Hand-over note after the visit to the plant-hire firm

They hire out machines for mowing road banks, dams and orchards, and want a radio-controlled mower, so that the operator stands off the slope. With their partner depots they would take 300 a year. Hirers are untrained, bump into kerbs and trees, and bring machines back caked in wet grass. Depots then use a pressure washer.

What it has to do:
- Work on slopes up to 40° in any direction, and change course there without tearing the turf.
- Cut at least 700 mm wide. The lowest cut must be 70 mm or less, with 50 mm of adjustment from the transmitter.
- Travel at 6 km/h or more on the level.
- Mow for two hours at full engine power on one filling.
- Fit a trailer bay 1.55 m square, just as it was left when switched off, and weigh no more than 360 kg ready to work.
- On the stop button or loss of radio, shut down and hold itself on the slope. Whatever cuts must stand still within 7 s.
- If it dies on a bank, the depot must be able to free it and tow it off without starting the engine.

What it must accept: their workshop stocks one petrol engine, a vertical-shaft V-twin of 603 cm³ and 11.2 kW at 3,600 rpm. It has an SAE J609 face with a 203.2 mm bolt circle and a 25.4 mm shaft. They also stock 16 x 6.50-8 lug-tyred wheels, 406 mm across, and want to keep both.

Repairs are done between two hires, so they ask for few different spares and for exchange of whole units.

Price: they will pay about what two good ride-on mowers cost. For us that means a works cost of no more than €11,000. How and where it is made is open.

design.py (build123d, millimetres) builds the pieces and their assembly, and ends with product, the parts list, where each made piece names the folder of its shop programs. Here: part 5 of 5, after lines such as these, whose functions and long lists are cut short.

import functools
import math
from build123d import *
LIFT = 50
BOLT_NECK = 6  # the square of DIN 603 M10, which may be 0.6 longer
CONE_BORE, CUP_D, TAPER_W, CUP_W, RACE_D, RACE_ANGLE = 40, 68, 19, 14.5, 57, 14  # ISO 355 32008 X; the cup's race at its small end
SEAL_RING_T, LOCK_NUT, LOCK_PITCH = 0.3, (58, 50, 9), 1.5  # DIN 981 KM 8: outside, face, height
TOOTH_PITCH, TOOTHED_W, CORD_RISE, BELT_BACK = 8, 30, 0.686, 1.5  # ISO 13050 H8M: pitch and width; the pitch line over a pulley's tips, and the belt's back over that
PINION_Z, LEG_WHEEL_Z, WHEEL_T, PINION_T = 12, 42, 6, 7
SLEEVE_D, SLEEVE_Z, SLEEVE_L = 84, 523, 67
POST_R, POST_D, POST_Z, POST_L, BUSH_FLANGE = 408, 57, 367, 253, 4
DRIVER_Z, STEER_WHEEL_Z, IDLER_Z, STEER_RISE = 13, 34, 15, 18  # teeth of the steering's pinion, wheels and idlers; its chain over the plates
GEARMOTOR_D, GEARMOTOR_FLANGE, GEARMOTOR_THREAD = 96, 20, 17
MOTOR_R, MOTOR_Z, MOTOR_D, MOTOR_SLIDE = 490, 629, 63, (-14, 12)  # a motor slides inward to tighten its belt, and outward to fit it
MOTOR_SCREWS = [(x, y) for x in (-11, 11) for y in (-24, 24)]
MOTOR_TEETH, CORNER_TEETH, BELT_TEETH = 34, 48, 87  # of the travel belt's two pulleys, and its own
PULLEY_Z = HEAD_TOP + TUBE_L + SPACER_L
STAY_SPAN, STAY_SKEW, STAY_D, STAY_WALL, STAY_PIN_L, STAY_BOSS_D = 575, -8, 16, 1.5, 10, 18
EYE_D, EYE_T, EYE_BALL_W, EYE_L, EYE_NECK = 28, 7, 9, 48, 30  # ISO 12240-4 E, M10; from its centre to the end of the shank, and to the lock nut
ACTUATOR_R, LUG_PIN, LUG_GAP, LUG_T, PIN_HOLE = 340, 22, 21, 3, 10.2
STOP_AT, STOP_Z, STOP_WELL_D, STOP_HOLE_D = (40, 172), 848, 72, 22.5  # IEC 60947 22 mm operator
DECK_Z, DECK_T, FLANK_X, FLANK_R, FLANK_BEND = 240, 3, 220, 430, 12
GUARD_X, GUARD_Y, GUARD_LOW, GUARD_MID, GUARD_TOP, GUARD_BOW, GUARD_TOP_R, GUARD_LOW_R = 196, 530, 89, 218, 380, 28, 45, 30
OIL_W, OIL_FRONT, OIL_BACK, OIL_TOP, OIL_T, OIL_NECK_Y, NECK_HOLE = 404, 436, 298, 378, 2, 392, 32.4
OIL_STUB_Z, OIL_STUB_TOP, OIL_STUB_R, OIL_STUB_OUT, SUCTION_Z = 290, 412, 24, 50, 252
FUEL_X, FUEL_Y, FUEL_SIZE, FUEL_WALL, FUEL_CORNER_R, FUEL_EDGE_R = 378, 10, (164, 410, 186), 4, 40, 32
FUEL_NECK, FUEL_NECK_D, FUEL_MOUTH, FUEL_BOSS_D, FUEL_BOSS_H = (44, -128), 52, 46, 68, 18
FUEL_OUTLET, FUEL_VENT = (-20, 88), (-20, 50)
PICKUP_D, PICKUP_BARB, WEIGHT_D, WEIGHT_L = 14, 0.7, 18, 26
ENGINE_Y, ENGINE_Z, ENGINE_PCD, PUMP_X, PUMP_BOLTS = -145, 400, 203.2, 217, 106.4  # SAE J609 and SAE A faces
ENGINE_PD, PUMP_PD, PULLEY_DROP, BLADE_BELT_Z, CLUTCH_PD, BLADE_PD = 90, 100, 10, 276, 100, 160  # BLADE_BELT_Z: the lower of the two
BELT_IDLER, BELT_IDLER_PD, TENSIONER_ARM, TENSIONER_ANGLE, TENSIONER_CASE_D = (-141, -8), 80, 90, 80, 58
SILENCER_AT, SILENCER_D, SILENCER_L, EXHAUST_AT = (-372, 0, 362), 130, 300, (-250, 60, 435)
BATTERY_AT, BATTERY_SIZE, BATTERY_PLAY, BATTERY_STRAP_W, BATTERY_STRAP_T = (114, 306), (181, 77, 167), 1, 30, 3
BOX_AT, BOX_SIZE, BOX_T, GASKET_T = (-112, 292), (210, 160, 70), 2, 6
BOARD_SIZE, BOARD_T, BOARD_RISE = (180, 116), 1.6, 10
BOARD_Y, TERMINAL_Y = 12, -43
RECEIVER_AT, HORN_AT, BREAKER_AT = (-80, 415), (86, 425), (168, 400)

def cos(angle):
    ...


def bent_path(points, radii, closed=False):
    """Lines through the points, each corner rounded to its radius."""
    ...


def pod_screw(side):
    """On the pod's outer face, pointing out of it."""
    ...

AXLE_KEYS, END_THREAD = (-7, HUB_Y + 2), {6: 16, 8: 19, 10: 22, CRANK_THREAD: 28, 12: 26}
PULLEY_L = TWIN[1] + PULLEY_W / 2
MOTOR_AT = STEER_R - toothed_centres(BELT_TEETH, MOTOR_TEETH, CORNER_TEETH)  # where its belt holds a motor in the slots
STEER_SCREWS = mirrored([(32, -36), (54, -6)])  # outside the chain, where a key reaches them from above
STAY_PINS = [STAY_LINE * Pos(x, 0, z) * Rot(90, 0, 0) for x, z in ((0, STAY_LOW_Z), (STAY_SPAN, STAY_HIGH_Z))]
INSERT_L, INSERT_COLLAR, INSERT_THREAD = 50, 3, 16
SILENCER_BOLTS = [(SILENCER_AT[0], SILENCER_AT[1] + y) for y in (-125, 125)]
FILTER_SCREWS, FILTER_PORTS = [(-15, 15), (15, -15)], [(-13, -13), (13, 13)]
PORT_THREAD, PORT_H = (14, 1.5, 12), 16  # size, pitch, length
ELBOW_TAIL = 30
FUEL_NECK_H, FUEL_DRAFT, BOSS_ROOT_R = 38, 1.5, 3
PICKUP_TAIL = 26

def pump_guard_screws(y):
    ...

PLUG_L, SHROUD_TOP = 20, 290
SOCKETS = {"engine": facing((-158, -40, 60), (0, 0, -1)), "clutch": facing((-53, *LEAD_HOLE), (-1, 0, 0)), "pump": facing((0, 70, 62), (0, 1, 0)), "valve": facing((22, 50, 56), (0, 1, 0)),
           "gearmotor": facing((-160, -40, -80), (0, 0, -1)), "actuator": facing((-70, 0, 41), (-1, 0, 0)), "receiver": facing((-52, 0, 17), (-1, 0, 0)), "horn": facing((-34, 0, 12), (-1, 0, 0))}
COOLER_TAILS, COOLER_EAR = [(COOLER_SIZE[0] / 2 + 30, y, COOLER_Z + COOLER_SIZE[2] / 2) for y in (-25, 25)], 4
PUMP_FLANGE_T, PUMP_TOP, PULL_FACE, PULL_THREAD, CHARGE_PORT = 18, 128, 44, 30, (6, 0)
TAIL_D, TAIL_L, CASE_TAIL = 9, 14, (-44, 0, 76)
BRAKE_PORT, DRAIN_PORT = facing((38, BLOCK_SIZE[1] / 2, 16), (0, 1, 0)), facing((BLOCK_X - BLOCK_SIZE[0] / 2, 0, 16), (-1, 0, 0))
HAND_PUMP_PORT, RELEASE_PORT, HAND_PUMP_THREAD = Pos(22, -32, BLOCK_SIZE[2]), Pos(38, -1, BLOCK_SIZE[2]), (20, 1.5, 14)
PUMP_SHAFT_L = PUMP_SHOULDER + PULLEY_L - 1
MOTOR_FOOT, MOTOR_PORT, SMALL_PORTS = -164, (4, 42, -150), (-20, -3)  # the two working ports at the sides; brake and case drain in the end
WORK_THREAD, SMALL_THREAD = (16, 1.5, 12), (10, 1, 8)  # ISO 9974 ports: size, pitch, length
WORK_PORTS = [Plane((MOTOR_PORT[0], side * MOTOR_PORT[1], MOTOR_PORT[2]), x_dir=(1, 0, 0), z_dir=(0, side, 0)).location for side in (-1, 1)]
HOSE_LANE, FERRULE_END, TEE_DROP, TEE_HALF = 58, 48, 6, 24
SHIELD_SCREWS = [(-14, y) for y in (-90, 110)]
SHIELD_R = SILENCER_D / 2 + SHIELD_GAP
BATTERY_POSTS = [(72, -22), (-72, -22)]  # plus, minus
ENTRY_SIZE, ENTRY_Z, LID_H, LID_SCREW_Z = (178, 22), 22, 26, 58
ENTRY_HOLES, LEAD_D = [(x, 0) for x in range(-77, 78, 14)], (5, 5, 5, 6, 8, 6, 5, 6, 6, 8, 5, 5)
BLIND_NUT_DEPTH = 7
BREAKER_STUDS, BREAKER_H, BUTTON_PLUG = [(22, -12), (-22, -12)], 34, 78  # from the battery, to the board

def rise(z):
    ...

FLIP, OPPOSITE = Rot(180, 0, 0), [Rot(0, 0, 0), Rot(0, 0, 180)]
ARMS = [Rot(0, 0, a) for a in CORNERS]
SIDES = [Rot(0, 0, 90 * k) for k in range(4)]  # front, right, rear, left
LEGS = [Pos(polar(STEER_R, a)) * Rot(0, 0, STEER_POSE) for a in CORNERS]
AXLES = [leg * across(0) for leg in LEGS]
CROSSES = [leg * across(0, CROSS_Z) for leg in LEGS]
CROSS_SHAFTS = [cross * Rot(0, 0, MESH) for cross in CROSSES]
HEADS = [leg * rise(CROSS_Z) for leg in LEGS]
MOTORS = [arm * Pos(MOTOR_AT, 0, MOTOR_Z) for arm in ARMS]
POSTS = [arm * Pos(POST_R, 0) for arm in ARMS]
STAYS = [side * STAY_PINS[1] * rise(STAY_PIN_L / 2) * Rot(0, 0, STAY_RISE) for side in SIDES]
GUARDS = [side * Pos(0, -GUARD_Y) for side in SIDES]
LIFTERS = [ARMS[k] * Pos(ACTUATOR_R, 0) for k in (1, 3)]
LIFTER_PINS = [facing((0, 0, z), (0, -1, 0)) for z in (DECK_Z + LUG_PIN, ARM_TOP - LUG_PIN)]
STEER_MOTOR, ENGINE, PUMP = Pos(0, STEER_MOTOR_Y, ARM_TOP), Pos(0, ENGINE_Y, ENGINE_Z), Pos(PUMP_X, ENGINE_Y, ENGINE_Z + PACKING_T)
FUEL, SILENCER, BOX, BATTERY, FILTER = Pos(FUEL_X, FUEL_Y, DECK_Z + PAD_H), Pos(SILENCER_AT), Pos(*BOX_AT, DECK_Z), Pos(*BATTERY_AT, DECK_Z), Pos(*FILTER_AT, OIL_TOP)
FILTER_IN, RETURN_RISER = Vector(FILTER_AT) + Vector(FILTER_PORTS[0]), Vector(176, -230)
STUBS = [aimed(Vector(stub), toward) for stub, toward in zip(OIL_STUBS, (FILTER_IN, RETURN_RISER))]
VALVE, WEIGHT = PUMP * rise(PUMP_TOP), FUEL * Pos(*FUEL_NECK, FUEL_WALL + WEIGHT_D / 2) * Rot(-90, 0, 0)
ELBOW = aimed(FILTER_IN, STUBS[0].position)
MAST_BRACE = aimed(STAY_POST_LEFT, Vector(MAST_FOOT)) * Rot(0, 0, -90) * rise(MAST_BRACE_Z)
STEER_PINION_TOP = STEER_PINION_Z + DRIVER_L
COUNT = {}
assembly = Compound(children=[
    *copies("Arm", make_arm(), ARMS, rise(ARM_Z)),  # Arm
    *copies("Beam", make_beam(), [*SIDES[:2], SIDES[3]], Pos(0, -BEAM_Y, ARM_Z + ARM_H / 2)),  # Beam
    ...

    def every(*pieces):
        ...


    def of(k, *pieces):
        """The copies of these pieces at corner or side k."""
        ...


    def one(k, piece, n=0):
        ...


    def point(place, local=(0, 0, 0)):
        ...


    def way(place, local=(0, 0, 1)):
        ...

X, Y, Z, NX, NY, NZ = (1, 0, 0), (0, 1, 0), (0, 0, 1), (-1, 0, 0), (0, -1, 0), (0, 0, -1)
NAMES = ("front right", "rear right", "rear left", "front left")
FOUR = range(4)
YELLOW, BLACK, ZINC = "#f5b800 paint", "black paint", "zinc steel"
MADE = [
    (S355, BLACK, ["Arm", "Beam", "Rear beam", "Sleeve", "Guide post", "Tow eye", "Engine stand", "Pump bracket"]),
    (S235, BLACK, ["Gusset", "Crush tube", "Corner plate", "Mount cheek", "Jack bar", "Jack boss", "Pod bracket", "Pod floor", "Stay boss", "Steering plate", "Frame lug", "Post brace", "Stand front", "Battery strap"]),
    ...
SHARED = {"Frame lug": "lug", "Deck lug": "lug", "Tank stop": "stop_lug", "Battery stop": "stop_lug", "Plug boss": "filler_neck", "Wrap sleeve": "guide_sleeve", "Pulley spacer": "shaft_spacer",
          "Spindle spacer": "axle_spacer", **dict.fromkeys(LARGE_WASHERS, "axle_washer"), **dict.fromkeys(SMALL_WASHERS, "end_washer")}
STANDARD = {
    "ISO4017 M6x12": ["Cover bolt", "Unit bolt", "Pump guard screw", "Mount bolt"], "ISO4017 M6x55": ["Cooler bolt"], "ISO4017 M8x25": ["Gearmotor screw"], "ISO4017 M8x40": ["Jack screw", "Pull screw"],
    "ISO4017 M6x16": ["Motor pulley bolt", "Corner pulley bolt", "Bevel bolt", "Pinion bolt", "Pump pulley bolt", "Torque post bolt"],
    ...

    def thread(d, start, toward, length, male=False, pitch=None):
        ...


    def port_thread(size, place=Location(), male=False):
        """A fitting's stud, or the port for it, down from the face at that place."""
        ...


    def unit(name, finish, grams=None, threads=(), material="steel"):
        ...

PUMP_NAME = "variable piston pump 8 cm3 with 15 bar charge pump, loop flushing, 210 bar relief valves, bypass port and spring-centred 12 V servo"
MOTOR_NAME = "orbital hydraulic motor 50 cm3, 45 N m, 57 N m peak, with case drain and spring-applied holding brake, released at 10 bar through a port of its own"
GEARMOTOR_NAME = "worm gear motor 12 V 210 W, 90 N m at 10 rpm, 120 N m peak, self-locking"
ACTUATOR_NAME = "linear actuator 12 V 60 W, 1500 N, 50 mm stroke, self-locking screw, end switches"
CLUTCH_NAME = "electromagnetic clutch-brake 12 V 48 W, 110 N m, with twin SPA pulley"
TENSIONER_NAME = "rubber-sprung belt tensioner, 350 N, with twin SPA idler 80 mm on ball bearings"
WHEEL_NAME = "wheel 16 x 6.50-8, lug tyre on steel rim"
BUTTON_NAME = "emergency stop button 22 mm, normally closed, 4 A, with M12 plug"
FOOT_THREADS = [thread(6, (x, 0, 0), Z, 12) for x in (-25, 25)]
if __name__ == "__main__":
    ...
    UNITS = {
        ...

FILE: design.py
        **{name: unit(f"carriage bolt DIN 603 M10 x {length}", ZINC, None, [thread(10, (0, 0, -BOLT_NECK), NZ, length - BOLT_NECK, True)]) for name, length in (("Pump bolt", 40), ("Tensioner bolt", 30))},
        "Bypass valve": unit("bypass (tow) valve cartridge with knob, 210 bar, M14 x 1.5", ZINC, 80, [port_thread(PORT_THREAD, male=True)]),
        "Brake valve": unit("brake release block with 3/2 solenoid valve 12 V 12 W, open to its drain port without current, on a hollow bolt M14 x 1.5", "aluminium", 700,
                            [port_thread(PORT_THREAD, Pos(CHARGE_PORT), True), port_thread(HAND_PUMP_THREAD, HAND_PUMP_PORT), port_thread(PORT_THREAD, RELEASE_PORT)], "aluminium"),
        "Release pump": unit("hand pump cartridge with push knob, 2.8 cm3 a stroke, with check valves and 20 bar relief, M20 x 1.5", ZINC, 200, [port_thread(HAND_PUMP_THREAD, male=True)]),
        "Release valve": unit("push-to-shift valve cartridge with detent, reset by pilot pressure, M14 x 1.5", ZINC, 70, [port_thread(PORT_THREAD, male=True)]),
        "Oil cooler": unit("oil cooler 180 x 170 x 32, 35 W/K in the engine's cooling air, with 2 bar bypass", "aluminium", 900, material="aluminium"),
        "Belt tensioner": unit(TENSIONER_NAME, "dark grey paint", 600, [thread(10, (0, 0, 0), Z, END_THREAD[10])]), "Belt idler": unit(TENSIONER_NAME, ZINC, 550),
        "Pump shaft": unit(PUMP_NAME, "steel", None, [thread(6, (0, 0, PUMP_SHAFT_L), NZ, END_THREAD[6])]),
        "Wheel motor": unit(MOTOR_NAME, BLACK, 2800, [*(thread(6, p, NZ, 12) for p in MOTOR_SCREWS), *(port_thread(WORK_THREAD, place) for place in WORK_PORTS),
                                                      *(port_thread(SMALL_THREAD, Pos(x, 0, MOTOR_FOOT) * FLIP) for x in SMALL_PORTS)]),
        "Hose banjo": unit("banjo hose end DN10 with hollow bolt M16 x 1.5", "blackened steel", 110, [port_thread(WORK_THREAD, male=True)]),
        "Hose tee": unit("double banjo DN4 with hollow bolt M10 x 1", "blackened steel", 35, [port_thread(SMALL_THREAD, male=True)]),
        "Wheel motor shaft": unit(MOTOR_NAME, "steel", 200, [thread(6, (0, 0, PULLEY_Z - MOTOR_Z + PULLEY_L - 1), NZ, END_THREAD[6])]),
        "Steering gearmotor": unit(GEARMOTOR_NAME, BLACK, 5200, [thread(8, p, NZ, GEARMOTOR_THREAD) for p in STEER_SCREWS], "aluminium"),
        "Gearmotor shaft": unit(GEARMOTOR_NAME, "steel", None, [thread(8, (0, 0, STEER_PINION_TOP - 1), NZ, END_THREAD[8])]),
        "Lift actuator": unit(ACTUATOR_NAME, "dark grey paint", 1100, material="aluminium"), "Actuator rod": unit(ACTUATOR_NAME, "stainless steel", 200),
        "Clutch field": unit(CLUTCH_NAME, ZINC, 1500), "Clutch rotor": unit(CLUTCH_NAME, ZINC, 2700),
        "Tyre": unit(WHEEL_NAME, "black rubber", 4200, material="rubber"), "Rim": unit(WHEEL_NAME, BLACK, 2300),
        "Silencer": unit("silencer for the 603 cm3 engine", "dark grey paint", 2600, [*(thread(6, (x, y, SHIELD_R), NZ, 10) for x, y in SHIELD_SCREWS),
                                                                                   *(thread(8, Vector(x, y, DECK_Z) - Vector(SILENCER_AT), Z, 20) for x, y in SILENCER_BOLTS)]),
        "Battery": unit("sealed lead battery 12 V 18 Ah", "black plastic", 5600, material="ABS"),
        "Receiver": unit("radio receiver 12 V 2 W with fail-safe stop contact, IP67", "dark grey plastic", 300, FOOT_THREADS, "ABS"),
        "Horn": unit("horn 12 V 36 W", BLACK, 200, FOOT_THREADS),
        "Breaker": unit("thermal circuit breaker 12 V 50 A with off lever, IP67", "black plastic", 120, FOOT_THREADS, "PBT-GF30"),
        "Lid nut": unit("blind self-clinching nut M5", ZINC, None, [thread(5, (0, 0, -0.9), Z, BLIND_NUT_DEPTH + 0.9)]),
        "Lamp": unit("amber flashing beacon 12 V 6 W", "#ff7a10 plastic", 180, [thread(12, (0, 0, 0), NZ, 14)], "PC"),
        "Stop button": unit(BUTTON_NAME, "red plastic", 60, [thread(22, (0, 0, 0), NZ, 20, True, 1)], "PA6"),
        "Button nut": unit("lock ring M22 x 1 for a 22 mm operator", "black plastic", 5, [thread(22, (0, 0, 0), NZ, 8, False, 1)], "PA6"),
        "Oil filter": unit("spin-on suction filter 10 micron with head", "#7a1420 paint", 500,
                           [*(thread(6, p, NZ, 14) for p in FILTER_SCREWS), port_thread(PORT_THREAD, Pos(FILTER_PORTS[0]))]),
        "Filter elbow": unit("adjustable elbow M14 x 1.5 with hose tail", ZINC, 60, [port_thread(PORT_THREAD, male=True)]),
        "Tab grommet": unit("grommet 12 x 18 x 4", "black rubber", material="rubber NBR"), "Lead grommet": unit("grommet 6 x 18 x 4", "black rubber", material="rubber NBR"),
        "Oil cap": unit("filler breather cap M20 x 1.5 with dipstick and 0.3 bar check valve", "chrome", 90, [thread(20, (0, 0, 0), NZ, 12, True, 1.5)]),
        "Oil plug": unit("screw plug DIN 910 M20 x 1.5 with seal", ZINC, None, [thread(20, (0, 0, 0), NZ, 12, True, 1.5)]),
        "Fuel neck": unit("spin-weld filler neck 52 mm", "#e4e6dc plastic", 20, [thread(FUEL_NECK_D, (0, 0, FUEL_NECK_H - FUEL_BOSS_H), NZ, 15, True, 4)], "HDPE"),
        "Fuel cap": unit("sealed fuel cap 52 mm", "black plastic", 40, [thread(FUEL_NECK_D, (0, 0, 0), NZ, 14, False, 4)], "HDPE"),
        "Fuel pickup": unit("push-in fuel pickup with grommet", "black rubber", 15, material="rubber NBR"), "Fuel vent": unit("push-in roll-over vent valve with grommet", "black rubber", 20, material="rubber NBR"),
        "Pickup weight": unit("weighted fuel strainer 18 x 26", "brass", 40, material="brass"),
        **{f"{name} washer": unit(f"sealing washer M{d}", "black rubber", material="rubber EPDM") for name, d in (("Pod", 5), ("Box", 6))},
        "Hood cushion": unit("rubber washer 13 x 24 x 1.5", "black rubber", material="rubber EPDM"),
        **{name: unit("self-adhesive foam pad 70 x 25 x 6", "black rubber", material="foam") for name in ("Tank pad", "Battery pad")},
        "Lid gasket": unit("self-adhesive foam sealing tape 10 x 6", "black rubber", material="foam"),
        "Cable entry": unit("membrane cable entry, 12 ways", "black rubber", 35, material="rubber EPDM"),
        "Steering chain": unit("roller chain ISO 606 08B-1, 400 links", "blackened steel", 3530), "Leg chain": unit("roller chain ISO 606 08B-1, 72 links", "blackened steel", 630),
        **{name: unit(f"{kind}, in matched pairs", "black rubber", material="rubber CR") for name, kind in (
            ("Pump belt", "V-belt XPA 732"), ("Blade belt", "aramid V-belt XPA 832"))},
        "Travel belt": unit(f"toothed belt HTD {BELT_TEETH * TOOTH_PITCH}-8M-{TOOTHED_W}, high-torque grade (HP, CXP)", "black rubber", 120, material="rubber CR"),
        **{name: unit("idler sprocket 08B, 15 teeth, on a ball bearing 6203-2RS", "blackened steel") for name in ("Chain guide", "Wrap guide", "Tensioner")},
        "Grease nipple": unit("grease nipple DIN 71412 A M6", ZINC, None, [thread(6, (0, 0, 0), NZ, 5.5, True)]),
        "Stay eye": unit("ball rod end ISO 12240-4 E, M10", ZINC, None, [thread(10, (-18, 0, 0), NX, EYE_L - 18, True)]),
        "Stay bush eye": unit("rod end M10 with rubber bush 10 x 23", ZINC, None, [thread(10, (-18, 0, 0), NX, EYE_L - 18, True)]),
        "Stay bush": unit("rod end M10 with rubber bush 10 x 23", "black rubber", material="rubber NR"),
        "Clamping bush": unit("taper clamping bush 38 x 50 with two screws", "steel"), "Stop collar": unit("slit clamp collar 25 mm with screw", "blackened steel"),
        "Clevis pin": unit("clevis pin 10 x 32 with groove", ZINC), "Hood washer": unit("washer ISO 7093 M8", "stainless steel"), "Gearmotor washer": unit("washer ISO 7093 M8", ZINC),
        "Mount washer": unit("washer ISO 7093 M6", ZINC), "Foot washer": unit("washer DIN 440 M10", ZINC), "Guide washer": unit("washer DIN 7349 M10", ZINC),
        "Steering bearing outer": unit("cup of taper roller bearing 32008 X", "steel"), "Steering bearing inner": unit("cone of taper roller bearing 32008 X, packed with grease", "steel"),
        "Seal ring": unit("Nilos ring 32008 X AV", ZINC), "Lock nut": unit("lock nut DIN 981 KM 8, M40 x 1.5", "blackened steel", None, [thread(CONE_BORE, (0, 0, 0), Z, LOCK_NUT[2], False, LOCK_PITCH)]),
        **{name: unit("case-hardened mitre gear, module 3, 20 teeth, 14 mm face, bore 20 with two keyways", "steel") for name in ("Drive bevel", "Cross bevel")},
        **{name: unit("shoulder screw ISO 7379 10 x 10", ZINC, None, [thread(8, (0, 0, 0), NZ, 11, True)]) for name in ("Arm stay pin", "Post stay pin")},
        **{name: unit("parallel key DIN 6885 A " + size, "steel") for name, size in (
            ("Drive key", "6x6x22"), ("Cross key", "6x6x22"), ("Pulley key", "5x5x32"), ("Axle key", "8x7x32"), ("Spindle key", "8x7x32"))},
        **{f"{name} bearing {side}": unit(f"ball bearing {number}-2RS", "steel") for name, number in (
            ("Hub", 6006), ("Blade", 6206), ("Cap", 6003), ("Cross", 6204), ("Shaft", 6903), ("Top", 6903), ("Axle", 6205), ("Spindle", 6205)) for side in ("outer", "inner")}}
    pieces = {**{name: {"folder": SHARED.get(name, name.lower().replace(" ", "_")), "material": material, "finish": finish} for material, finish, names in MADE for name in names},
              **{name: {"bought": size, "finish": ZINC} for size, names in STANDARD.items() for name in names}, **UNITS}
    pieces["Tank strap"]["flexible"] = True

    # ------------------------------------------------------------ bodies
    bodies = {"frame": every("Arm"), "deck": [*every(
        "Deck top", "Flank", "Apron", "Deck rib", "Cross rib", "Spindle doubler", "Lug rib", "Deck nut", "Deck lug", "Tank rail", "Tank stop", "Tank pad", "Battery stop", "Oil tank front", "Oil tank back", "Oil tank lid", "Filler neck", "Oil stub", "Oil cap", "Oil filter", "Filter elbow",
        "Filter screw", "Guard", "Guard bar", "Guard bracket", "Bracket bolt", "Bracket nut", "Guard spacer", "Guard bolt", "Guard nut", "Lift bar", "Stay post", "Post stay pin",
        "Foot washer", "Foot bolt", "Post brace", "Brace screw", "Stop collar", "Lift actuator", "Spindle housing", "Spindle housing bolt", "Blade bearing outer", "Spindle bearing outer", "Blade belt",
        "Engine stand", "Torque post", "Stand bolt", "Stand nut", "Engine", "Engine bolt", "Clutch field", "Tab grommet", "Pump", "Pump bolt", "Pump belt", "Silencer", "Silencer bolt", "Exhaust screw",
        "Heat shield", "Shield screw", "Fuel tank", "Fuel neck", "Fuel cap", "Fuel pickup", "Tank strap", "Strap screw", "Battery", "Battery strap", "Battery pad", "Battery screw", "Control box", "Box end", "Lid gasket", "Box washer", "Box screw",
        "Standoff", "Control board", "Board screw", "Cable entry", "Lid nut", "Box lid", "Lid screw", "Receiver", "Horn", "Breaker", "Unit bolt", "Lamp mast", "Mast brace", "Mast screw", "Mast nut", "Lamp", "Hood",
        "Hood cushion", "Hood washer", "Hood screw", "Stop button", "Button nut", "Suction tube", "Plug boss", "Oil plug", "Fuel vent", "Pickup weight", "Stand front", "Pump bracket", "Lead grommet",
        "Torque post bolt", "Oil cooler", "Cooler bolt", "Pump nut", "Pull screw", "Brake valve", "Pump guard", "Pump guard nut", "Pump guard screw", "Belt tensioner", "Belt tensioner bolt", "Belt guard",
        "Belt guard lid", "Belt guard screw", "Pump packing", "Bypass valve", "Release pump", "Release valve"), *every("Clevis pin", "Pin clip")[::2]],
        "blade": every("Spindle", "Spindle key", "Spindle spacer", "Blade bearing inner", "Spindle bearing inner", "Blade pulley", "Blade pulley washer", "Blade pulley bolt",
                       "Blade holder", "Blade", "Blade bolt", "Centre bolt"),
        "blade idler": every("Belt idler"),
        "crank": every("Crankshaft", "Engine pulley", "Clutch rotor", "Clutch washer", "Clutch bolt"),
        "pump shaft": every("Pump shaft", "Pump pulley", "Pump pulley washer", "Pump pulley bolt"),
        "steering motor": every("Gearmotor shaft", "Steering pinion", "Steering pinion washer", "Steering pinion bolt")}
    for k, at in enumerate(NAMES):
        bodies[f"leg {at}"] = of(k, "Leg head", "Grease nipple", "Head cap", "Cap screw", "Cap bearing outer", "Cross bearing outer", "Steering tube", "Tube screw", "Shaft bearing outer", "Top bearing outer", "Steering bearing inner",
                                 "Seal ring", "Lock nut", "Steering hub", "Steering sprocket", "Clamping bush", "Leg plate", "Case band", "Case boss", "Head pad", "Flange screw", "Plate screw", "Case cover",
                                 "Cover bolt", "Axle housing", "Housing screw", "Hub bearing outer", "Axle bearing outer", "Bearing spacer", "Leg chain", "Tensioner", "Tensioner spacer", "Tensioner pin", "Tensioner bolt")
        bodies[f"wheel {at}"] = of(k, "Axle", "Axle key", "Hub bearing inner", "Axle bearing inner", "Axle spacer", "Leg sprocket hub", "Leg sprocket", "Hub", "Axle washer", "Axle bolt", "Sunk washer", "Sprocket screw",
                                   "Rim", "Tyre", "Wheel bolt")
        bodies[f"cross shaft {at}"] = of(k, "Cross shaft", "Cross key", "Cross bevel", "Gear tube", "Cap bearing inner", "Cross bearing inner", "Leg pinion", "Pinion washer", "Pinion bolt")
        bodies[f"drive shaft {at}"] = of(k, "Drive shaft", "Drive key", "Pulley key", "Drive bevel", "Bevel washer", "Bevel bolt", "Shaft bearing inner", "Bearing tube", "Top bearing inner",
                                         "Pulley spacer", "Corner pulley", "Corner pulley washer", "Corner pulley bolt")
        bodies[f"motor {at}"] = of(k, "Wheel motor shaft", "Motor pulley", "Motor pulley washer", "Motor pulley bolt")
        bodies[f"stay {at}"] = of(k, "Stay tube", "Stay insert", "Stay bolt", "Stay bolt nut", "Stay nut", "Stay eye", "Stay bush eye", "Stay bush")

    # ------------------------------------------------------------ joins: steel and aluminium are MIG welded, and the fuel neck is spun on
    def joined(how, first, *others):
        return [[first, other, how] for other in others]

    beams = ["Beam-1", "Beam-2", "Rear beam-1", "Beam-3"]
    joins = [*joined("weld", "Deck top-1", *every("Flank", "Apron", "Deck rib", "Cross rib", "Spindle doubler", "Lug rib", "Deck lug", "Tank rail", "Tank stop", "Battery stop", "Oil tank front", "Oil tank back")),
             *(join for rib in every("Deck rib") for join in joined("weld", rib, *every("Cross rib"))),
             ["Lug rib-1", "Flank-2", "weld"], ["Lug rib-2", "Flank-4", "weld"], *joined("press", "Deck top-1", *every("Deck nut")), *joined("glue", "Deck top-1", *every("Tank pad")),
             *joined("weld", "Oil tank lid-1", *every("Oil tank front", "Oil tank back", "Filler neck", "Oil stub")), ["Oil tank front-1", "Oil tank back-1", "weld"],
             ["Oil stub-1", "Suction tube-1", "weld"], ["Oil tank lid-1", "Plug boss-1", "weld"], ["Deck top-1", "Plug boss-2", "weld"], ["Belt guard-1", "Belt guard lid-1", "weld"],
             *joined("weld", "Engine stand-1", "Stand front-1", "Pump bracket-1"), ["Engine stand-1", "Lead grommet-1", "snap"], *joined("press", "Pump guard-1", *every("Pump guard nut")),
             *joined("weld", "Rear beam-1", "Steering plate-1", "Jack boss-1"), *([f"Corner plate-{n // 2 * 2 + 2}", lug, "weld"] for n, lug in enumerate(every("Frame lug"))),
             *joined("press", "Spindle housing-1", "Blade bearing outer-1", "Spindle bearing outer-1"), *joined("press", "Spindle-1", "Blade bearing inner-1", "Spindle bearing inner-1"),
             *joined("weld", "Control box-1", *every("Box end")), *([end, nut, "press"] for end, nut in zip(every("Box end"), every("Lid nut"))), ["Box lid-1", "Lid gasket-1", "glue"],
             *joined("press", "Control box-1", *every("Standoff")), ["Control box-1", "Cable entry-1", "snap"], *joined("snap", "Fuel tank-1", "Fuel pickup-1", "Fuel vent-1"),
             ["Fuel tank-1", "Fuel neck-1", "weld"], ["Battery strap-1", "Battery pad-1", "glue"], ["Lamp mast-1", "Mast brace-1", "weld"],
             ["Clutch field-1", "Tab grommet-1", "snap"], ["Torque post-1", "Tab grommet-1", "press"],
             *([pin, clip, "snap"] for pin, clip in zip(every("Clevis pin"), every("Pin clip")))]
    for k in FOUR:
        joins += [*joined("weld", one(k, "Arm"), *of(k, "Sleeve", "Crush tube", "Guide post", "Gusset", "Corner plate", "Mount cheek", "Pod bracket", "Pod floor", "Tow eye", "Stay boss"), beams[k], beams[(k + 1) % 4]),
                  *joined("weld", one(k, "Jack bar"), *of(k, "Mount cheek")),
                  *joined("weld", one(k, "Guide post"), *of(k, "Gusset", "Corner plate")), *joined("press", one(k, "Guide post"), *of(k, "Guide bush")),
                  *joined("press", one(k, "Sleeve"), *of(k, "Steering bearing outer")), [*of(k, "Bumper hoop", "Hoop bracket"), "weld"],
                  *joined("weld", one(k, "Leg plate"), *of(k, "Case band", "Head pad", "Case boss")),
                  *joined("press", one(k, "Steering tube"), *of(k, "Shaft bearing outer", "Top bearing outer"), one(k, "Steering bearing inner")),
                  *joined("clamp", one(k, "Clamping bush"), *of(k, "Steering tube", "Steering hub")), [*of(k, "Steering hub", "Steering sprocket"), "weld"],
                  [*of(k, "Head cap", "Cap bearing outer"), "press"], [*of(k, "Leg head", "Cross bearing outer"), "press"],
                  *joined("press", one(k, "Axle housing"), *of(k, "Hub bearing outer", "Axle bearing outer")), *joined("press", one(k, "Axle"), *of(k, "Hub bearing inner", "Axle bearing inner")),
                  *joined("press", one(k, "Cross shaft"), *of(k, "Cap bearing inner", "Cross bearing inner")),
                  *joined("press", one(k, "Drive shaft"), *of(k, "Shaft bearing inner")), [*of(k, "Leg sprocket hub", "Leg sprocket"), "weld"],
                  [*of(k, "Guard", "Guard bar"), "weld"], [*of(k, "Lift bar", "Stop collar"), "clamp"],
                  *joined("weld", one(k, "Apron"), one(k, "Flank"), one((k - 1) % 4, "Flank"))]

    # ------------------------------------------------------------ joints
    def hinge(name, on, moves, place, **more):
        return {"name": name, "type": "hinge", "on": on, "moves": moves, "at": point(place), "axis": way(place), **more}

    joints = [{"name": "cutting height", "type": "slide", "on": "frame", "moves": "deck", "at": point(POSTS[0], (0, 0, POST_Z)), "axis": Z, "range": [0, LIFT]},
              hinge("blade", "deck", "blade", rise(DECK_Z)), hinge("crank", "deck", "crank", ENGINE), hinge("pump", "deck", "pump shaft", PUMP),
              hinge("blade idler", "deck", "blade idler", Pos(*BELT_IDLER, BLADE_BELT_Z)), hinge("steering motor", "frame", "steering motor", STEER_MOTOR)]
    couples = [{"follows": "crank", "drive": "blade", "between": ["Clutch rotor-1", "Blade pulley-1"], "belt": "Blade belt-1"},
               {"follows": "blade idler", "drive": "blade", "between": ["Belt idler-1", "Blade pulley-1"], "belt": "Blade belt-1"},
               {"follows": "pump", "drive": "crank", "between": ["Pump pulley-1", "Engine pulley-1"], "belt": "Pump belt-1"},
               {"follows": "steering motor", "drive": "steer front right", "between": ["Steering pinion-1", "Steering sprocket-1"], "belt": "Steering chain-1", "crossed": True}]
    loops = []
    # A leg that steers also rolls its wheel by two sevenths of that angle, through the bevel gears; the couples leave this out
    for k, at in enumerate(NAMES):
        joints += [hinge(f"steer {at}", "frame", f"leg {at}", LEGS[k] * rise(SLEEVE_Z)), hinge(f"wheel {at}", f"leg {at}", f"wheel {at}", AXLES[k]),
                   hinge(f"cross shaft {at}", f"leg {at}", f"cross shaft {at}", CROSSES[k]), hinge(f"drive shaft {at}", f"leg {at}", f"drive shaft {at}", HEADS[k]),
                   hinge(f"motor {at}", "frame", f"motor {at}", MOTORS[k]), hinge(f"stay {at}", "frame", f"stay {at}", STAYS[k])]
        couples += [{"follows": f"cross shaft {at}", "drive": f"wheel {at}", "between": of(k, "Leg pinion", "Leg sprocket"), "belt": one(k, "Leg chain")},
                    {"follows": f"drive shaft {at}", "drive": f"cross shaft {at}", "ratio": -1, "between": of(k, "Drive bevel", "Cross bevel")},
                    {"follows": f"motor {at}", "drive": f"drive shaft {at}", "between": of(k, "Motor pulley", "Corner pulley"), "belt": one(k, "Travel belt")}]
        if k:
            couples.append({"follows": f"steer {at}", "drive": "steer front right", "between": [one(k, "Steering sprocket"), "Steering sprocket-1"], "belt": "Steering chain-1"})
        loops.append({"between": [f"stay {at}", "deck"], "type": "slot", "at": point(SIDES[k] * STAY_PINS[0], (0, 0, STAY_PIN_L / 2)), "axis": way(STAYS[k]), "along": way(STAYS[k], X)})
    TRAVEL_RATIO, STEER_RATIO, GEARING = LEG_WHEEL_Z / PINION_Z * CORNER_TEETH / MOTOR_TEETH, STEER_WHEEL_Z / DRIVER_Z, 0.9
    # On 40 degrees the wheels need 410 N m in all, 180 N m of it on a downhill wheel. The upright shafts put 117 N m of that on the steering, and the tyres scrub with 78 N m more.
    drives = [{"joint": "steer front right", "by": ["Steering gearmotor-1", "Gearmotor shaft-1"], "rated": round(90 * GEARING * STEER_RATIO), "peak": round(120 * GEARING * STEER_RATIO),
               "speed": round(10 * 6 / STEER_RATIO), "brake": True},
              {"joint": "cutting height", "by": ["Lift actuator-1", "Actuator rod-1"], "rated": 2 * 1500, "peak": 2 * 1800, "speed": 8, "brake": True},
              {"joint": "blade", "by": ["Engine-1", "Crankshaft-1"], "rated": 45, "peak": 59, "speed": 3600 * 6 * CLUTCH_PD / BLADE_PD, "brake": True},
              *({"joint": f"wheel {at}", "by": of(k, "Wheel motor", "Wheel motor shaft"), "rated": round(45 * GEARING * TRAVEL_RATIO), "peak": round(57 * GEARING * TRAVEL_RATIO), "speed": 91 * 6,
                 "brake": True, "with": "steer front right"} for k, at in enumerate(NAMES))]

    # ------------------------------------------------------------ order of assembly
    def put(names, toward=None, travel=60, place=Location()):
        step = {"put": [names] if isinstance(names, str) else names}
        return {**step, "from": way(place, toward), "travel": travel} if toward else step

    def via(names, place, *moves):
        return {**put(names), "path": [way(place, move) for move in moves]}

    def wind(name):
        return {"put": [name], "in_place": "wound"}

    def group(name, steps, toward=None, travel=60, place=Location()):
        return [{"group": name, "steps": steps}, put("@" + name, toward, travel, place)]

    def leg_steps(k):
        leg, shaft_place = LEGS[k], CROSS_SHAFTS[k]

        def add(pieces_, toward=None, travel=60, n=None):
            names = of(k, *pieces_.split(", "))
            return put(names if n is None else names[n::2], toward, travel, leg)

        def bearing(name, toward, travel=30, n=None):
            return add(f"{name} bearing outer, {name} bearing inner", toward, travel, n)

        def key_pair(piece, n, place, *moves):
            """The two keys of that hub, each from its own side."""
            return [via(name, place * turn, *moves) for name, turn in zip(of(k, piece)[n::COUNT[piece] // 8], OPPOSITE)]

        cross = [add("Cross shaft"), *key_pair("Cross key", 0, shaft_place, (10, 0, 0)), add("Cross bevel", NY, 100), add("Gear tube", NY, 80)]
        drive = [add("Drive shaft"), *key_pair("Drive key", 0, leg, (10, 0, 0)), add("Drive bevel", NZ, 30), add("Bevel washer", NZ, 10), add("Bevel bolt", NZ, 25)]
        tube = [add("Steering tube"), bearing("Shaft", NZ, n=1), bearing("Shaft", NZ, n=0), *group(f"drive shaft {k}", drive, NZ, 180), add("Bearing tube", Z, 140),
                bearing("Top", Z, 60, 0), bearing("Top", Z, 60, 1)]
        case = [add("Leg plate"), add("Case band", Y, 40), add("Case boss", Y, 40), add("Head pad", NY, 20)]
        axle = [add("Axle housing"), bearing("Axle", Y, 40), add("Bearing spacer", Y, 20), bearing("Hub", NY), add("Axle", NY, 120)]
        return [add("Leg head"), add("Grease nipple", NX, 15), bearing("Cross", Y), *group(f"cross shaft {k}", cross, NY, 180, leg), *group(f"cap {k}", [add("Head cap"), bearing("Cap", Y)], NY, 30, leg), add("Cap screw", NY, 25),
                *group(f"tube {k}", tube, Z, 40), add("Tube screw", Z, 140), *group(f"case {k}", case, Y, 160, leg), add("Plate screw", Y), add("Flange screw", NY, 30),
                add("Seal ring", Z, 160, 0), add("Steering bearing inner", Z, 160, 0),
                *group(f"axle {k}", axle, NY, 60, leg), add("Housing screw", Y), add("Axle spacer", Y), *key_pair("Cross key", 1, shaft_place, (4, 0, 0), (0, 0, 50)),
                *key_pair("Axle key", 1, AXLES[k], (4.5, 0, 0), (0, 0, 50)), *key_pair("Axle key", 0, AXLES[k], (6, 0, 0), (0, 0, -40)),
                add("Leg pinion", Y), *group(f"sprocket {k}", [add("Leg sprocket hub"), add("Leg sprocket", Y, 20)], Y, 60, leg), add("Pinion washer", Y), add("Pinion bolt", Y),
                add("Sunk washer", Y), add("Sprocket screw", Y), add("Tensioner bolt", NY, 35), add("Tensioner spacer", Y), add("Tensioner", Y), add("Tensioner pin", Y), wind(one(k, "Leg chain")),
                add("Case cover", Y), add("Cover bolt", Y, 20), add("Hub", NY), add("Axle washer", NY), add("Axle bolt", NY), add("Rim, Tyre", NY, 120), add("Wheel bolt", NY, 100)]

    def arm_steps(k):
        """Sleeve and guide post are bored when the arm's welds are made, while the arm is still a piece that goes on the mill."""
        return [put(of(k, "Arm")), put(of(k, "Sleeve", "Crush tube"), Z, 80), put(of(k, "Guide post"), Z, 240), put(of(k, "Gusset"), NZ, 170), put(of(k, "Corner plate"), Z),
                *([put(every("Frame lug")[k - 1:k + 1], NZ)] if k % 2 else []), put(of(k, "Mount cheek"), Z), put(of(k, "Pod bracket"), Z), put(of(k, "Jack bar"), Z),
                put(of(k, "Stay boss"), Z, 30, SIDES[k] * STAY_PINS[1]), put(of(k, "Tow eye"), X, 160, ARMS[k]), put(of(k, "Pod floor"), X, 160, ARMS[k])]

    def motor_steps(k):
        return [put(of(k, "Motor mount"), Z), put(of(k, "Mount washer"), Z, 10), put(of(k, "Mount bolt"), Z, 20), put(of(k, "Wheel motor", "Wheel motor shaft"), NZ, 220), put(of(k, "Motor screw"), Z, 40),
                put(of(k, "Hose tee"), NZ, 15)]

    def guard_steps(k):
        side, steps = SIDES[k], []
        bar = {**put(of(k, "Guard bar"), NY, 60, side), "turn": {"at": point(GUARDS[k], (0, 0, GUARD_MID)), "axis": way(side, Y), "angle": 24}}
        for n, (out, inward) in enumerate(((NX, X), (X, NX))):
            steps += [put(one(k, "Guard bracket", n), out, 20, side), put(of(k, "Bracket bolt")[2 * n:2 * n + 2], out, 25, side), put(of(k, "Bracket nut")[2 * n:2 * n + 2], inward, 20, side)]
        steps += [*group(f"guard {k}", [put(of(k, "Guard")), bar], NY, 100, side), put(of(k, "Guard spacer"), NY, 40, side)]
        for n, (out, inward) in enumerate(((NX, X), (X, NX))):
            steps += [put(of(k, "Guard bolt")[n::2], out, 60, side), put(of(k, "Guard nut")[n::2], inward, 25, side)]
        return steps

    def bearing_pair(name, n, toward, travel=40):
        return put(every(f"{name} bearing outer")[n::2] + every(f"{name} bearing inner")[n::2], toward, travel)

    spindle = [put("Spindle housing-1"), bearing_pair("Spindle", 0, Z), bearing_pair("Blade", 0, NZ), put("Spindle-1", NZ, 180)]
    pan = [put("Pump guard-1"), *(put(f"Pump guard nut-{n + 1}", NZ, 10, place) for n, place in enumerate(pump_guard_screws(0)))]
    power = [put("Engine stand-1"), put("Stand front-1", NY, 20), put("Pump bracket-1", Z, 80), put("Lead grommet-1", NX, 15), put("Torque post-1", NZ, 20), put("Torque post bolt-1", Z, 25),
             put(every("Engine", "Crankshaft"), Z, 140), put(every("Engine bolt"), NZ, 30), via("Pump packing-1", PUMP, (0, 0, 40), (140, 0, 0)),
             via(every("Pump", "Pump shaft"), PUMP, (0, 0, 80), (140, 0, 0)), put(every("Pump bolt"), NZ, 45),
             via("Pump nut-1", PUMP, (0, 0, 17), (0, -40, 0)), via("Pump nut-2", PUMP, (0, 0, 17), (0, 40, 0)), put("Pull screw-1", X, 45), put("Brake valve-1", Z, 20),
             put(every("Release pump", "Release valve"), Z, 20), put("Bypass valve-1", NY, 20),
             put("Engine pulley-1", NZ, 170), via("Pump pulley-1", PUMP, (0, 0, -70), (140, 0, 0)), put("Pump pulley washer-1", NZ, 20), put("Pump pulley bolt-1", NZ, 30), *(wind(name) for name in every("Pump belt")),
             *group("clutch", [put(every("Clutch rotor", "Clutch field")), put("Tab grommet-1", Z, 20)], NZ, 140), put("Clutch washer-1", NZ), put("Clutch bolt-1", NZ, 80),
             *group("pump guard", pan, NZ, 70), *(put(f"Pump guard screw-{n + 1}", Z, 15, place) for n, place in enumerate(pump_guard_screws(0))), put("Oil cooler-1", Z, 50), put(every("Cooler bolt"), Z)]
    box = [put("Control box-1"), put("Box end-1", NX, 10), put("Box end-2", X, 10), put(every("Standoff"), NZ, 15), put("Lid nut-1", X, 10), put("Lid nut-2", NX, 10), put("Cable entry-1", NY, 15)]
    lid = [put("Oil tank lid-1"), put(["Filler neck-1", "Plug boss-1"], Z, 20), put(every("Oil stub"), Z, 140), put("Suction tube-1", NZ, 20)]
    deck = [put("Deck top-1"), put("Spindle doubler-1", Z), put(every("Deck rib"), NZ), put(every("Cross rib"), NZ), put(every("Flank"), NZ), put(every("Lug rib"), NZ), *(put(of(k, "Apron"), NY, 100, SIDES[k]) for k in FOUR), 
            put(every("Deck lug", "Tank rail", "Tank stop", "Battery stop", "Oil tank front"), Z),
            put("Oil tank back-1", Z, 150), *group("oil tank lid", lid, Z, 140), put(["Plug boss-2", *every("Deck nut")], NZ, 10), put(every("Tank pad"), Z, 10),
            *group("spindle", spindle, NZ, 260), put(every("Spindle housing bolt"), Z), put("Spindle spacer-1", Z, 70),
            via("Spindle key-2", Location(), (6, 0, 0), (0, 0, 60)), put("Blade pulley-1", Z), put("Blade pulley washer-1", Z), put("Blade pulley bolt-1", Z), via("Oil filter-1", FILTER, (0, 0, -17), (0, 80, 0), (0, 0, 200)),
            put(every("Filter screw"), Z), put("Filter elbow-1", Z, 20), put("Oil cap-1", Z, 100), put("Oil plug-1", Z, 20), put("Oil plug-2", NZ, 20),
            *group("fuel tank", [put("Fuel tank-1"), put("Fuel neck-1", Z, 10)], Z, 40), put(every("Tank strap"), Z, 200), put(every("Strap screw")[::2], Z, 200), put(every("Strap screw")[1::2], X, 20),
            put("Pickup weight-1", Z, 240), put(every("Fuel pickup", "Fuel vent"), Z, 40), put("Fuel cap-1", Z, 20), put(every("Belt tensioner", "Belt idler"), Z, 80), put("Belt tensioner bolt-1", NZ, 30)]

    deck += [*group("power unit", power, Z, 330), put(every("Stand bolt"), NZ), via(every("Stand nut")[:2], Location(), (0, 0, 20), (0, 0, 30), (-420, 0, 0)), put(every("Stand nut")[2:], Z, 20), *(wind(name) for name in every("Blade belt")),
             {"group": "belt guard", "steps": [put("Belt guard-1"), put("Belt guard lid-1", Z, 20)]}, via("@belt guard", Location(), (-35, 0, 0), (0, 5, 0), (0, 0, 22), (0, 420, 0)),
             put(every("Belt guard screw"), Z, 20), put("Silencer-1", NX, 120), put(every("Exhaust screw"), NX, 24),
             put(every("Silencer bolt"), NZ), put("Heat shield-1", (-1, 0, 1), 40), put(every("Shield screw"), Z, 20), put(every("Battery", "Receiver", "Horn", "Breaker"), Z, 20),
             *group("battery strap", [put("Battery strap-1"), put("Battery pad-1", NZ, 180)], Z, 180),
             put(every("Battery screw"), Z, 190), put(every("Unit bolt"), NZ), *group("control box", box, Z, 20), put(every("Box washer"), Z, 90), put(every("Box screw"), Z, 90), put("Control board-1", Z, 80), put(every("Board screw"), Z, 80),
             *group("box lid", [put("Box lid-1"), put("Lid gasket-1", NZ, 30)], Z, 30), put("Lid screw-1", NX, 15), put("Lid screw-2", X, 15), put(every("Lift bar", "Stay post"), Z, 20), put(every("Foot washer"), NZ),
             put(every("Foot bolt"), NZ), put(every("Post brace"), Z, 460)]
    for k in FOUR:
        deck += [put(of(k, "Brace screw"), X, 15, ARMS[k]), *guard_steps(k)]
    for n, place in enumerate(LIFTERS):
        deck += [via([f"Lift actuator-{n + 1}", f"Actuator rod-{n + 1}"], place, (0, 0, 40), (20, 0, 0), (0, 0, 500)),
                 via(f"Clevis pin-{2 * n + 1}", place, (0, -44, 0), (0, 0, 560)), put(f"Pin clip-{2 * n + 1}", NX, 16, place * LIFTER_PINS[0])]
    order = [*group("arm 0", arm_steps(0)), put("Beam-2", Y, 40), *group("arm 1", arm_steps(1), Y, 60), put("Beam-1", NX, 40), *group("rear beam", [put("Rear beam-1"), put("Jack boss-1", Y, 40)], NX, 40),
             *group("arm 3", arm_steps(3), NX, 60), *group("arm 2", arm_steps(2), NX, 60), put("Beam-3", NX, 60), put("Steering plate-1", Z), put(every("Guide bush")[::2], NZ), put(every("Guide bush")[1::2], Z),
             *(via(one(k, "Bush screw", n), ARMS[k], (-16, 0, 0), (0, 0, away)) for k in FOUR for n, away in enumerate((-60, 60))),
             put(every("Steering bearing outer")[::2], NZ, 40), put(every("Steering bearing outer")[1::2], Z, 40)]
    for k in FOUR:
        order += [put(of(k, "Jack nut"), Z, 30), put(of(k, "Jack screw"), X, 45, ARMS[k]),
                  *group(f"hoop {k}", [put(of(k, "Bumper hoop")), put(of(k, "Hoop bracket"), Z)], Z, 100), put(of(k, "Hoop bolt"), NZ, 90), put(of(k, "Hoop nut"), Z, 20),
                  *group(f"leg {k}", leg_steps(k), NZ, 160), put(one(k, "Steering bearing inner", 1), Z, 80), put(one(k, "Seal ring", 1), Z), put(of(k, "Lock nut"), Z),
                  *group(f"steering sprocket {k}", [put(of(k, "Steering hub")), put(of(k, "Steering sprocket"), Z, 30)], Z, 80)]
    order += [put(every("Clamping bush"), Z, 80), put(every("Steering gearmotor", "Gearmotor shaft"), NZ), put(every("Gearmotor washer"), Z, 10), put(every("Gearmotor screw"), Z, 30),
              put("Chain jack nut-1", Y, 10), put("Chain jack screw-1", Y, 70), put("Steering pinion-1", Z, 30),
              put("Steering pinion washer-1", Z, 10), put("Steering pinion bolt-1", Z, 25), put(every("Guide sleeve", "Wrap sleeve"), Z, 40), put(every("Chain guide", "Wrap guide"), Z, 40),
              put(every("Guide washer")[::2], Z, 10), put(every("Guide screw", "Wrap screw"), Z), put(every("Guide washer")[1::2], NZ, 20), put(every("Guide nut"), NZ, 20),
              *(step for k in FOUR for step in motor_steps(k)), wind("Steering chain-1"), put(every("Pulley spacer"), Z, 50),
              put(every("Pulley key")[::2], X, 10, LEGS[0]), put(every("Pulley key")[1::2], NX, 10, LEGS[0]), put(every("Corner pulley", "Motor pulley"), Z, 40), put(every("Travel belt"), Z, 50),
              put(every("Corner pulley washer", "Motor pulley washer"), Z, 10), put(every("Corner pulley bolt", "Motor pulley bolt"), Z, 25), *group("deck", deck, NZ, 700), put(every("Stop collar"), Z, 140)]
    for n, place in enumerate(LIFTERS):
        order += [via(f"Clevis pin-{2 * n + 2}", place, (0, -44, 0), (-40, 0, 0), (0, 0, 260)), put(f"Pin clip-{2 * n + 2}", NX, 16, place * LIFTER_PINS[1])]
    order += [{"group": "mast", "steps": [put("Lamp mast-1"), put("Mast brace-1", NZ, 260), put("Mast nut-1", NZ, 40)]}, via("@mast", Location(), (0, 0, 50), (-52, 0, 0), (0, 0, 700)),
              put("Mast nut-2", NZ, 25), put("Mast screw-1", X, 15, MAST_BRACE)]
    for k in FOUR:
        ends = zip((X, NX), of(k, "Stay insert"), of(k, "Stay nut"), (of(k, "Stay eye"), of(k, "Stay bush eye", "Stay bush")))
        order += [{"group": f"stay {k}", "steps": [put(of(k, "Stay tube")), *(put(names, out, INSERT_L, STAYS[k]) for out, *end in ends for names in end),
                                                   put(of(k, "Stay bolt"), Y, 30, STAYS[k]), put(of(k, "Stay bolt nut"), NY, 15, STAYS[k])]},
                  via(f"@stay {k}", STAYS[k], (0, 0, 7), (-42, 0, 0), (0, 76, 0), (0, 0, 36), (16, 0, 0), (0, 400, 0)), put(of(k, "Arm stay pin", "Post stay pin"), Z, 20, STAYS[k])]
    order += [put(one(k, "Hose banjo", n), out, 15, ARMS[k]) for k in FOUR for n, out in enumerate((NY, Y))]
    order += [via("Spindle key-1", Location(), (6, 0, 0), (0, 0, -60)), put("Blade holder-1", NZ), put("Blade-1", NZ, 20), put(every("Blade bolt", "Centre bolt"), NZ, 40)]
    for k in FOUR:
        order += [put(of(k, "Pod"), Z, 200), *(put(one(k, piece, n), Z, 15, ARMS[k] * pod_screw(s)) for piece in ("Pod washer", "Pod screw") for n, s in enumerate((-1, 1)))]
    order += [*group("hood", [put("Hood-1"), put("Stop button-1", Z), put("Button nut-1", NZ)], Z, 260), put(every("Hood cushion"), Z, 20), put(every("Hood washer"), Z, 20),
              put(every("Hood screw"), Z, 40), put("Lamp-1", Z, 20)]

    # ------------------------------------------------------------ cables and hoses
    # One rail: 12 V from the 18 Ah battery, which the engine's 15 A alternator charges. A 50 A breaker beside the battery is the main switch, and guards the 6 mm2 to the board, which takes 43 A at most.
    #   F1  5 A  5 V regulator, controller, receiver and beacon; the stop loop, and behind it the brake valve, 1 A, on a low-side switch
    #   F2 15 A  clutch-brake 4 A and horn 3 A, each on a low-side switch with a diode
    #   F3 15 A  starter solenoid 3 A on a low-side switch; fuel valve, throttle servo and pump servo. Starter and alternator are on 16 mm2 from the battery
    #   F4 25 A  steering gearmotor, 17.5 A and 23 A at its peak, on a full bridge, which the controller holds to that through a shunt. It chops at 16 kHz, and the motor freewheels through a switch that is on
    #   F5 20 A  both lift actuators, 5 A each, on a second full bridge, which is only switched on and off; their end switches are inside them
    # The stop button and the receiver's fail-safe contact lie in series with the coil of a stop relay, which holds itself in, and which only a new start signal pulls in again; the controller reads
    # the loop and both relays. Dropped, the stop relay earths the magneto's kill wire, and takes the current from the brake valve and from the main relay, which feeds F2 to F5. So the engine dies,
    # the clutch brakes the blade, a spring centres the pump, and the valve lets the oil out of the wheel motors' brakes into its drain, whatever pressure the mower's weight keeps in the working lines.
    # Oil: tank, filter, charge pump. The closed circuit runs through all four motors in series, so that the wheels turn together whichever of them grips: 22 l/min give 7 km/h, and 140 bar climb 40 degrees.
    # One small line leads from the brake valve to the four brakes, and one from the four motors' cases to the pump's; both are capped at the last motor. What the pump flushes out of the circuit goes
    # from its case through the cooler, which sheds 1.75 kW at 50 K over the air, to the tank. The brake valve drains into that case too, by a hose of its own. Nothing crosses a steering joint.
    # To move a dead mower: hold it by a line through the eye uphill, open the bypass valve, push the release valve in, and work the hand pump until the brakes lift. A pull on the release valve sets them again.
    def cable(d, *points, finish="black rubber", frame_from=None, bend=3.6):
        """Straight runs and round bends through the points. From the point frame_from on it is fast to the frame; before it, to the deck."""
        points = [Vector(p) for p in points]
        runs = bent_path(points, [0, *[bend * d] * (len(points) - 2), 0]).order_edges()
        marks = [(e @ t, e % t) for e in runs for t in ((0, 0.5) if e.geom_type == GeomType.CIRCLE else (0,))] + [(runs[-1] @ 1, runs[-1] % 1)]
        on_frame = [frame_from is not None and min(range(len(points)), key=lambda k: (points[k] - p).length) >= frame_from for p, _ in marks]
        return {"d": d, "finish": finish, "through": [["frame" if fixed else "deck", [round(v, 2) for v in p], [round(v, 4) for v in t]] for fixed, (p, t) in zip(on_frame, marks)]}

    def lead(way_number, *points, **more):
        """From the board's terminal, out through that way of the cable entry."""
        d, x, z = LEAD_D[way_number], BOX_AT[0] + ENTRY_HOLES[way_number][0], DECK_Z + ENTRY_Z
        terminal = (x, BOX_AT[1] + BOARD_Y + TERMINAL_Y, DECK_Z + BOARD_RISE + BOARD_T)
        return cable(d, (*terminal[:2], z - 5), (x, terminal[1] - 16, z - 5), (x, terminal[1] - 36, z), (x, BOX_AT[1] - BOX_SIZE[1] / 2 - 8 - 4 * d, z), *points, **more)

    def into(place, unit, straight=26):
        """The last run of a lead, into its plug."""
        return [point(place * SOCKETS[unit], (0, 0, PLUG_L + s)) for s in (straight, 0)]

    # Each line round the frame: diameter, and its run's distance from the middle and height, on three sides and over the silencer; from a motor, its lane along the arm
    WORK, BRAKE, LEAK = (16, 305, 503, 288, HOSE_LANE), (8, 300, 486, 262, HOSE_LANE - 5), (8, 310, 486, 272, HOSE_LANE + 5)
    OVER_SILENCER, LANE_KNEE = 572, POST_R + 22

    def to_motor(line, k, side, out=None):
        """From a run along the frame, outside gusset and guide post, to a wheel motor's fitting. Oil goes in at side -1 to drive forward."""
        _, usual, z, _, lane = line
        if line is WORK:
            last = [(MOTOR_AT + MOTOR_PORT[0] - FERRULE_END, lane, MOTOR_Z + MOTOR_PORT[2])]
        else:
            last = [(MOTOR_AT + SMALL_PORTS[line is LEAK], y, MOTOR_Z + MOTOR_FOOT - TEE_DROP) for y in (lane, TEE_HALF)]
        return [point(ARMS[k], (x, side * y, high)) for x, y, high in (((out or usual) / cos(45) - lane, lane, z), (LANE_KNEE, lane, last[0][2]), *last)]

    def link(line, k):
        """From a motor to the next."""
        out = line[3] if k == 2 else None
        over = [(-out, y, OVER_SILENCER) for y in (110, -110)] if out else []
        return cable(line[0], *to_motor(line, k, 1, out)[::-1], *over, *to_motor(line, (k + 1) % 4, -1, out), frame_from=0, bend=3.5)

    def feed(line, k, side, out, *points, **more):
        """From the pump, in a bow that lets the deck rise, to a motor."""
        return cable(line[0], *points, *to_motor(line, k, side, out), bend=3.5, **more)

    def low_hose(*points):
        return cable(17, *points, bend=3)

    PLUS, MINUS = (point(BATTERY, (x, y, BATTERY_SIZE[2] + 4.5)) for x, y in BATTERY_POSTS)
    LINE, LOAD = ((BREAKER_AT[0] + x, BREAKER_AT[1] + y, DECK_Z + BREAKER_H + 6) for x, y in BREAKER_STUDS)
    SUCTION, RETURN = (point(stub, (OIL_STUB_OUT, 0, OIL_STUB_TOP)) for stub in STUBS)
    FILTER_OUT = point(FILTER, (*FILTER_PORTS[1], PORT_H - OIL_T))
    COOLER_OUT, COOLER_IN = (point(ENGINE, tail) for tail in COOLER_TAILS)
    CASE_OUT = point(PUMP, (-32, COOLER_TAILS[1][1], PUMP_TOP))
    PICKUP, VENT = (point(FUEL, (x - 26, y, FUEL_SIZE[2] + 14)) for x, y in (FUEL_OUTLET, FUEL_VENT))
    RED = "red rubber"

    def beside(post, x, y):
        return post[0] + 7 * x, post[1] + 7 * y, post[2]

    cables = [
        lead(0, (-250, 168, 246), (-320, 205, 246), (-414, 205, 246), (-414, 205, 502), (-457, 232, 602), (-457, 232, 816)),  # beacon, up the mast's cool side
        lead(1, (-228, 184, 290), (-228, 385, 250), *into(Pos(*RECEIVER_AT, DECK_Z), "receiver")),  # receiver
        lead(2, (-60, 170, 420), (56, 168, 500), (56, 172, 640), (*STOP_AT, STOP_Z - BUTTON_PLUG - 30), (*STOP_AT, STOP_Z - BUTTON_PLUG)),  # stop button
        lead(3, (-120, 146, 368), (150, 70, 368), *into(PUMP, "pump")),  # pump servo and brake valve
        cable(4, *(point(PUMP * SOCKETS["pump"], (5, 0, PLUG_L + s)) for s in (0, 18)), point(VALVE * SOCKETS["valve"], (0, 0, PLUG_L + 18)), *into(VALVE, "valve")[1:]),  # on to the brake valve
        lead(4, (-150, 134, 352), (-178, -10, 352), (-178, -120, 390), *into(ENGINE, "engine")),  # engine, with the kill wire
        lead(5, (-125, 136, 336), (-200, -20, 336), *into(ENGINE, "clutch", 127)),  # clutch
        lead(6, (-88, 184, 312), (2, 184, 350), *into(Pos(*HORN_AT, DECK_Z), "horn", 30)),  # horn
        lead(7, (-98, 136, 331), (-164, 0, 331), (-164, -84, 331), *into(LIFTERS[1] * rise(DECK_Z + LUG_PIN), "actuator", 18)),  # front left actuator
        lead(8, (-60, 152, 250), (70, 152, 250), *into(LIFTERS[0] * rise(DECK_Z + LUG_PIN), "actuator", 40)),  # rear right actuator
        lead(9, (-50, 150, 392), (-235, 135, 420), (-235, 200, 420), *into(STEER_MOTOR, "gearmotor", 65), frame_from=5),  # steering gearmotor
        lead(10, (12, 196, 290), (12, 386, 325), (*LOAD[:2], 325), LOAD, finish=RED),  # supply
        lead(11, (MINUS[0], 184, 280), (MINUS[0], 250, MINUS[2]), beside(MINUS, 0, -1)),
        cable(8, beside(PLUS, 0, 1), (PLUS[0], LINE[1], PLUS[2]), LINE, finish=RED),  # battery to breaker
        cable(8, beside(PLUS, 0, -1), (PLUS[0], 236, PLUS[2]), (-30, 110, 358), (-215, 0, 370), (-225, -185, 450), (-176, -185, 475), finish=RED),  # starter
        cable(8, beside(MINUS, -1, 0), (-5, MINUS[1], MINUS[2]), (-20, 200, 372), (20, 110, 352), (40, 10, 352), (40, 10, 412), (40, -23, 412)),  # engine earth, under the exhaust
        cable(8, PICKUP, (300, PICKUP[1], PICKUP[2]), (250, 112, 410), (120, 150, 410), (0, 135, 480), (0, 135, 560), point(ENGINE, (0, 235, 160))),  # fuel
        cable(8, point(FUEL, (*FUEL_OUTLET, FUEL_SIZE[2] - PICKUP_TAIL)), point(FUEL, (*FUEL_OUTLET, 20)), point(WEIGHT, (0, 0, 60)), point(WEIGHT, (0, 0, WEIGHT_L / 2))),  # in the tank
        cable(8, VENT, (300, VENT[1], VENT[2]), (250, 76, 424), (80, 130, 440), point(ENGINE, (80, 275, 240))),  # vapour, to the air cleaner
        low_hose(SUCTION, point(ELBOW, (ELBOW_TAIL, 0, OIL_STUB_TOP))),
        low_hose(FILTER_OUT, (*FILTER_OUT[:2], 448), (FILTER_OUT[0], ENGINE_Y - 35, 448)),
        low_hose(CASE_OUT, (*CASE_OUT[:2], COOLER_IN[2]), COOLER_IN),
        low_hose(COOLER_OUT, (186, *COOLER_OUT[1:]), RETURN_RISER + Vector(0, 0, 640), RETURN_RISER + Vector(0, 0, OIL_STUB_TOP), RETURN),
        # Pump, rear right, rear left, front left, front right, pump
        feed(WORK, 1, -1, 282, point(PUMP, (38, 54, 114)), point(PUMP, (38, 80, 114)), (258, 105, 595), frame_from=2),
        *(link(line, k) for line in (WORK, BRAKE, LEAK) for k in (1, 2, 3)),
        feed(WORK, 0, 1, 300, point(PUMP, (-20, -30, PUMP_TOP)), point(PUMP, (-20, -30, 250)), (286, 60, 675), (286, 60, 503), frame_from=2),
        feed(BRAKE, 1, -1, 258, *(point(VALVE * BRAKE_PORT, (0, 0, TAIL_L + s)) for s in (0, 20)), (238, 110, 620), frame_from=2),
        cable(8, *(point(VALVE * DRAIN_PORT, (0, 0, TAIL_L + s)) for s in (0, 68)), *(point(PUMP * Pos(CASE_TAIL), (-TAIL_L - s, 0, 0)) for s in (30, 0))),  # the brakes' drain, into the pump's case
        feed(LEAK, 1, -1, 280, point(PUMP, (38, 54, 96)), point(PUMP, (38, 84, 96)), (258, 90, 562), frame_from=2)]

    product = {
        "name": "Spider ILD01 radio-controlled slope mower", "yearly": 300, "pieces": pieces, "bodies": bodies, "joins": joins, "joints": joints, "couples": couples, "loops": loops,
        "stops": [{"joint": "cutting height", "at": 0, "between": ["Stop collar-1", "Guide bush-2"]}, {"joint": "cutting height", "at": LIFT, "between": ["Post brace-1", "Guide bush-1"]}],
        "drives": drives, "cables": cables, "order": order,
        "rolls": {"along": way(LEGS[0], X), "wheels": [[f"wheel {at}", one(k, "Tyre")] for k, at in enumerate(NAMES)]},
        "show": [{"move": {"cutting height": LIFT}, "seconds": 1}, {"light": True, "move": {"blade": -1080, "roll": 600}, "seconds": 1.5, "steady": True},
                 {"move": {"steer front right": 180, "blade": -2160}, "seconds": 1.5, "steady": True}, {"move": {"steer front right": 360, "blade": -3240}, "seconds": 1.5, "steady": True},
                 {"move": {"cutting height": 0, "blade": -4320, "roll": 1200}, "seconds": 1.5, "steady": True}],
        "spec": {"grams": 278000, "volts": 12, "loads": [{"joint": "wheel front right", "newton_metres": 180}, {"joint": "steering motor", "newton_metres": 90}, {"joint": "blade", "newton_metres": 59}]}}
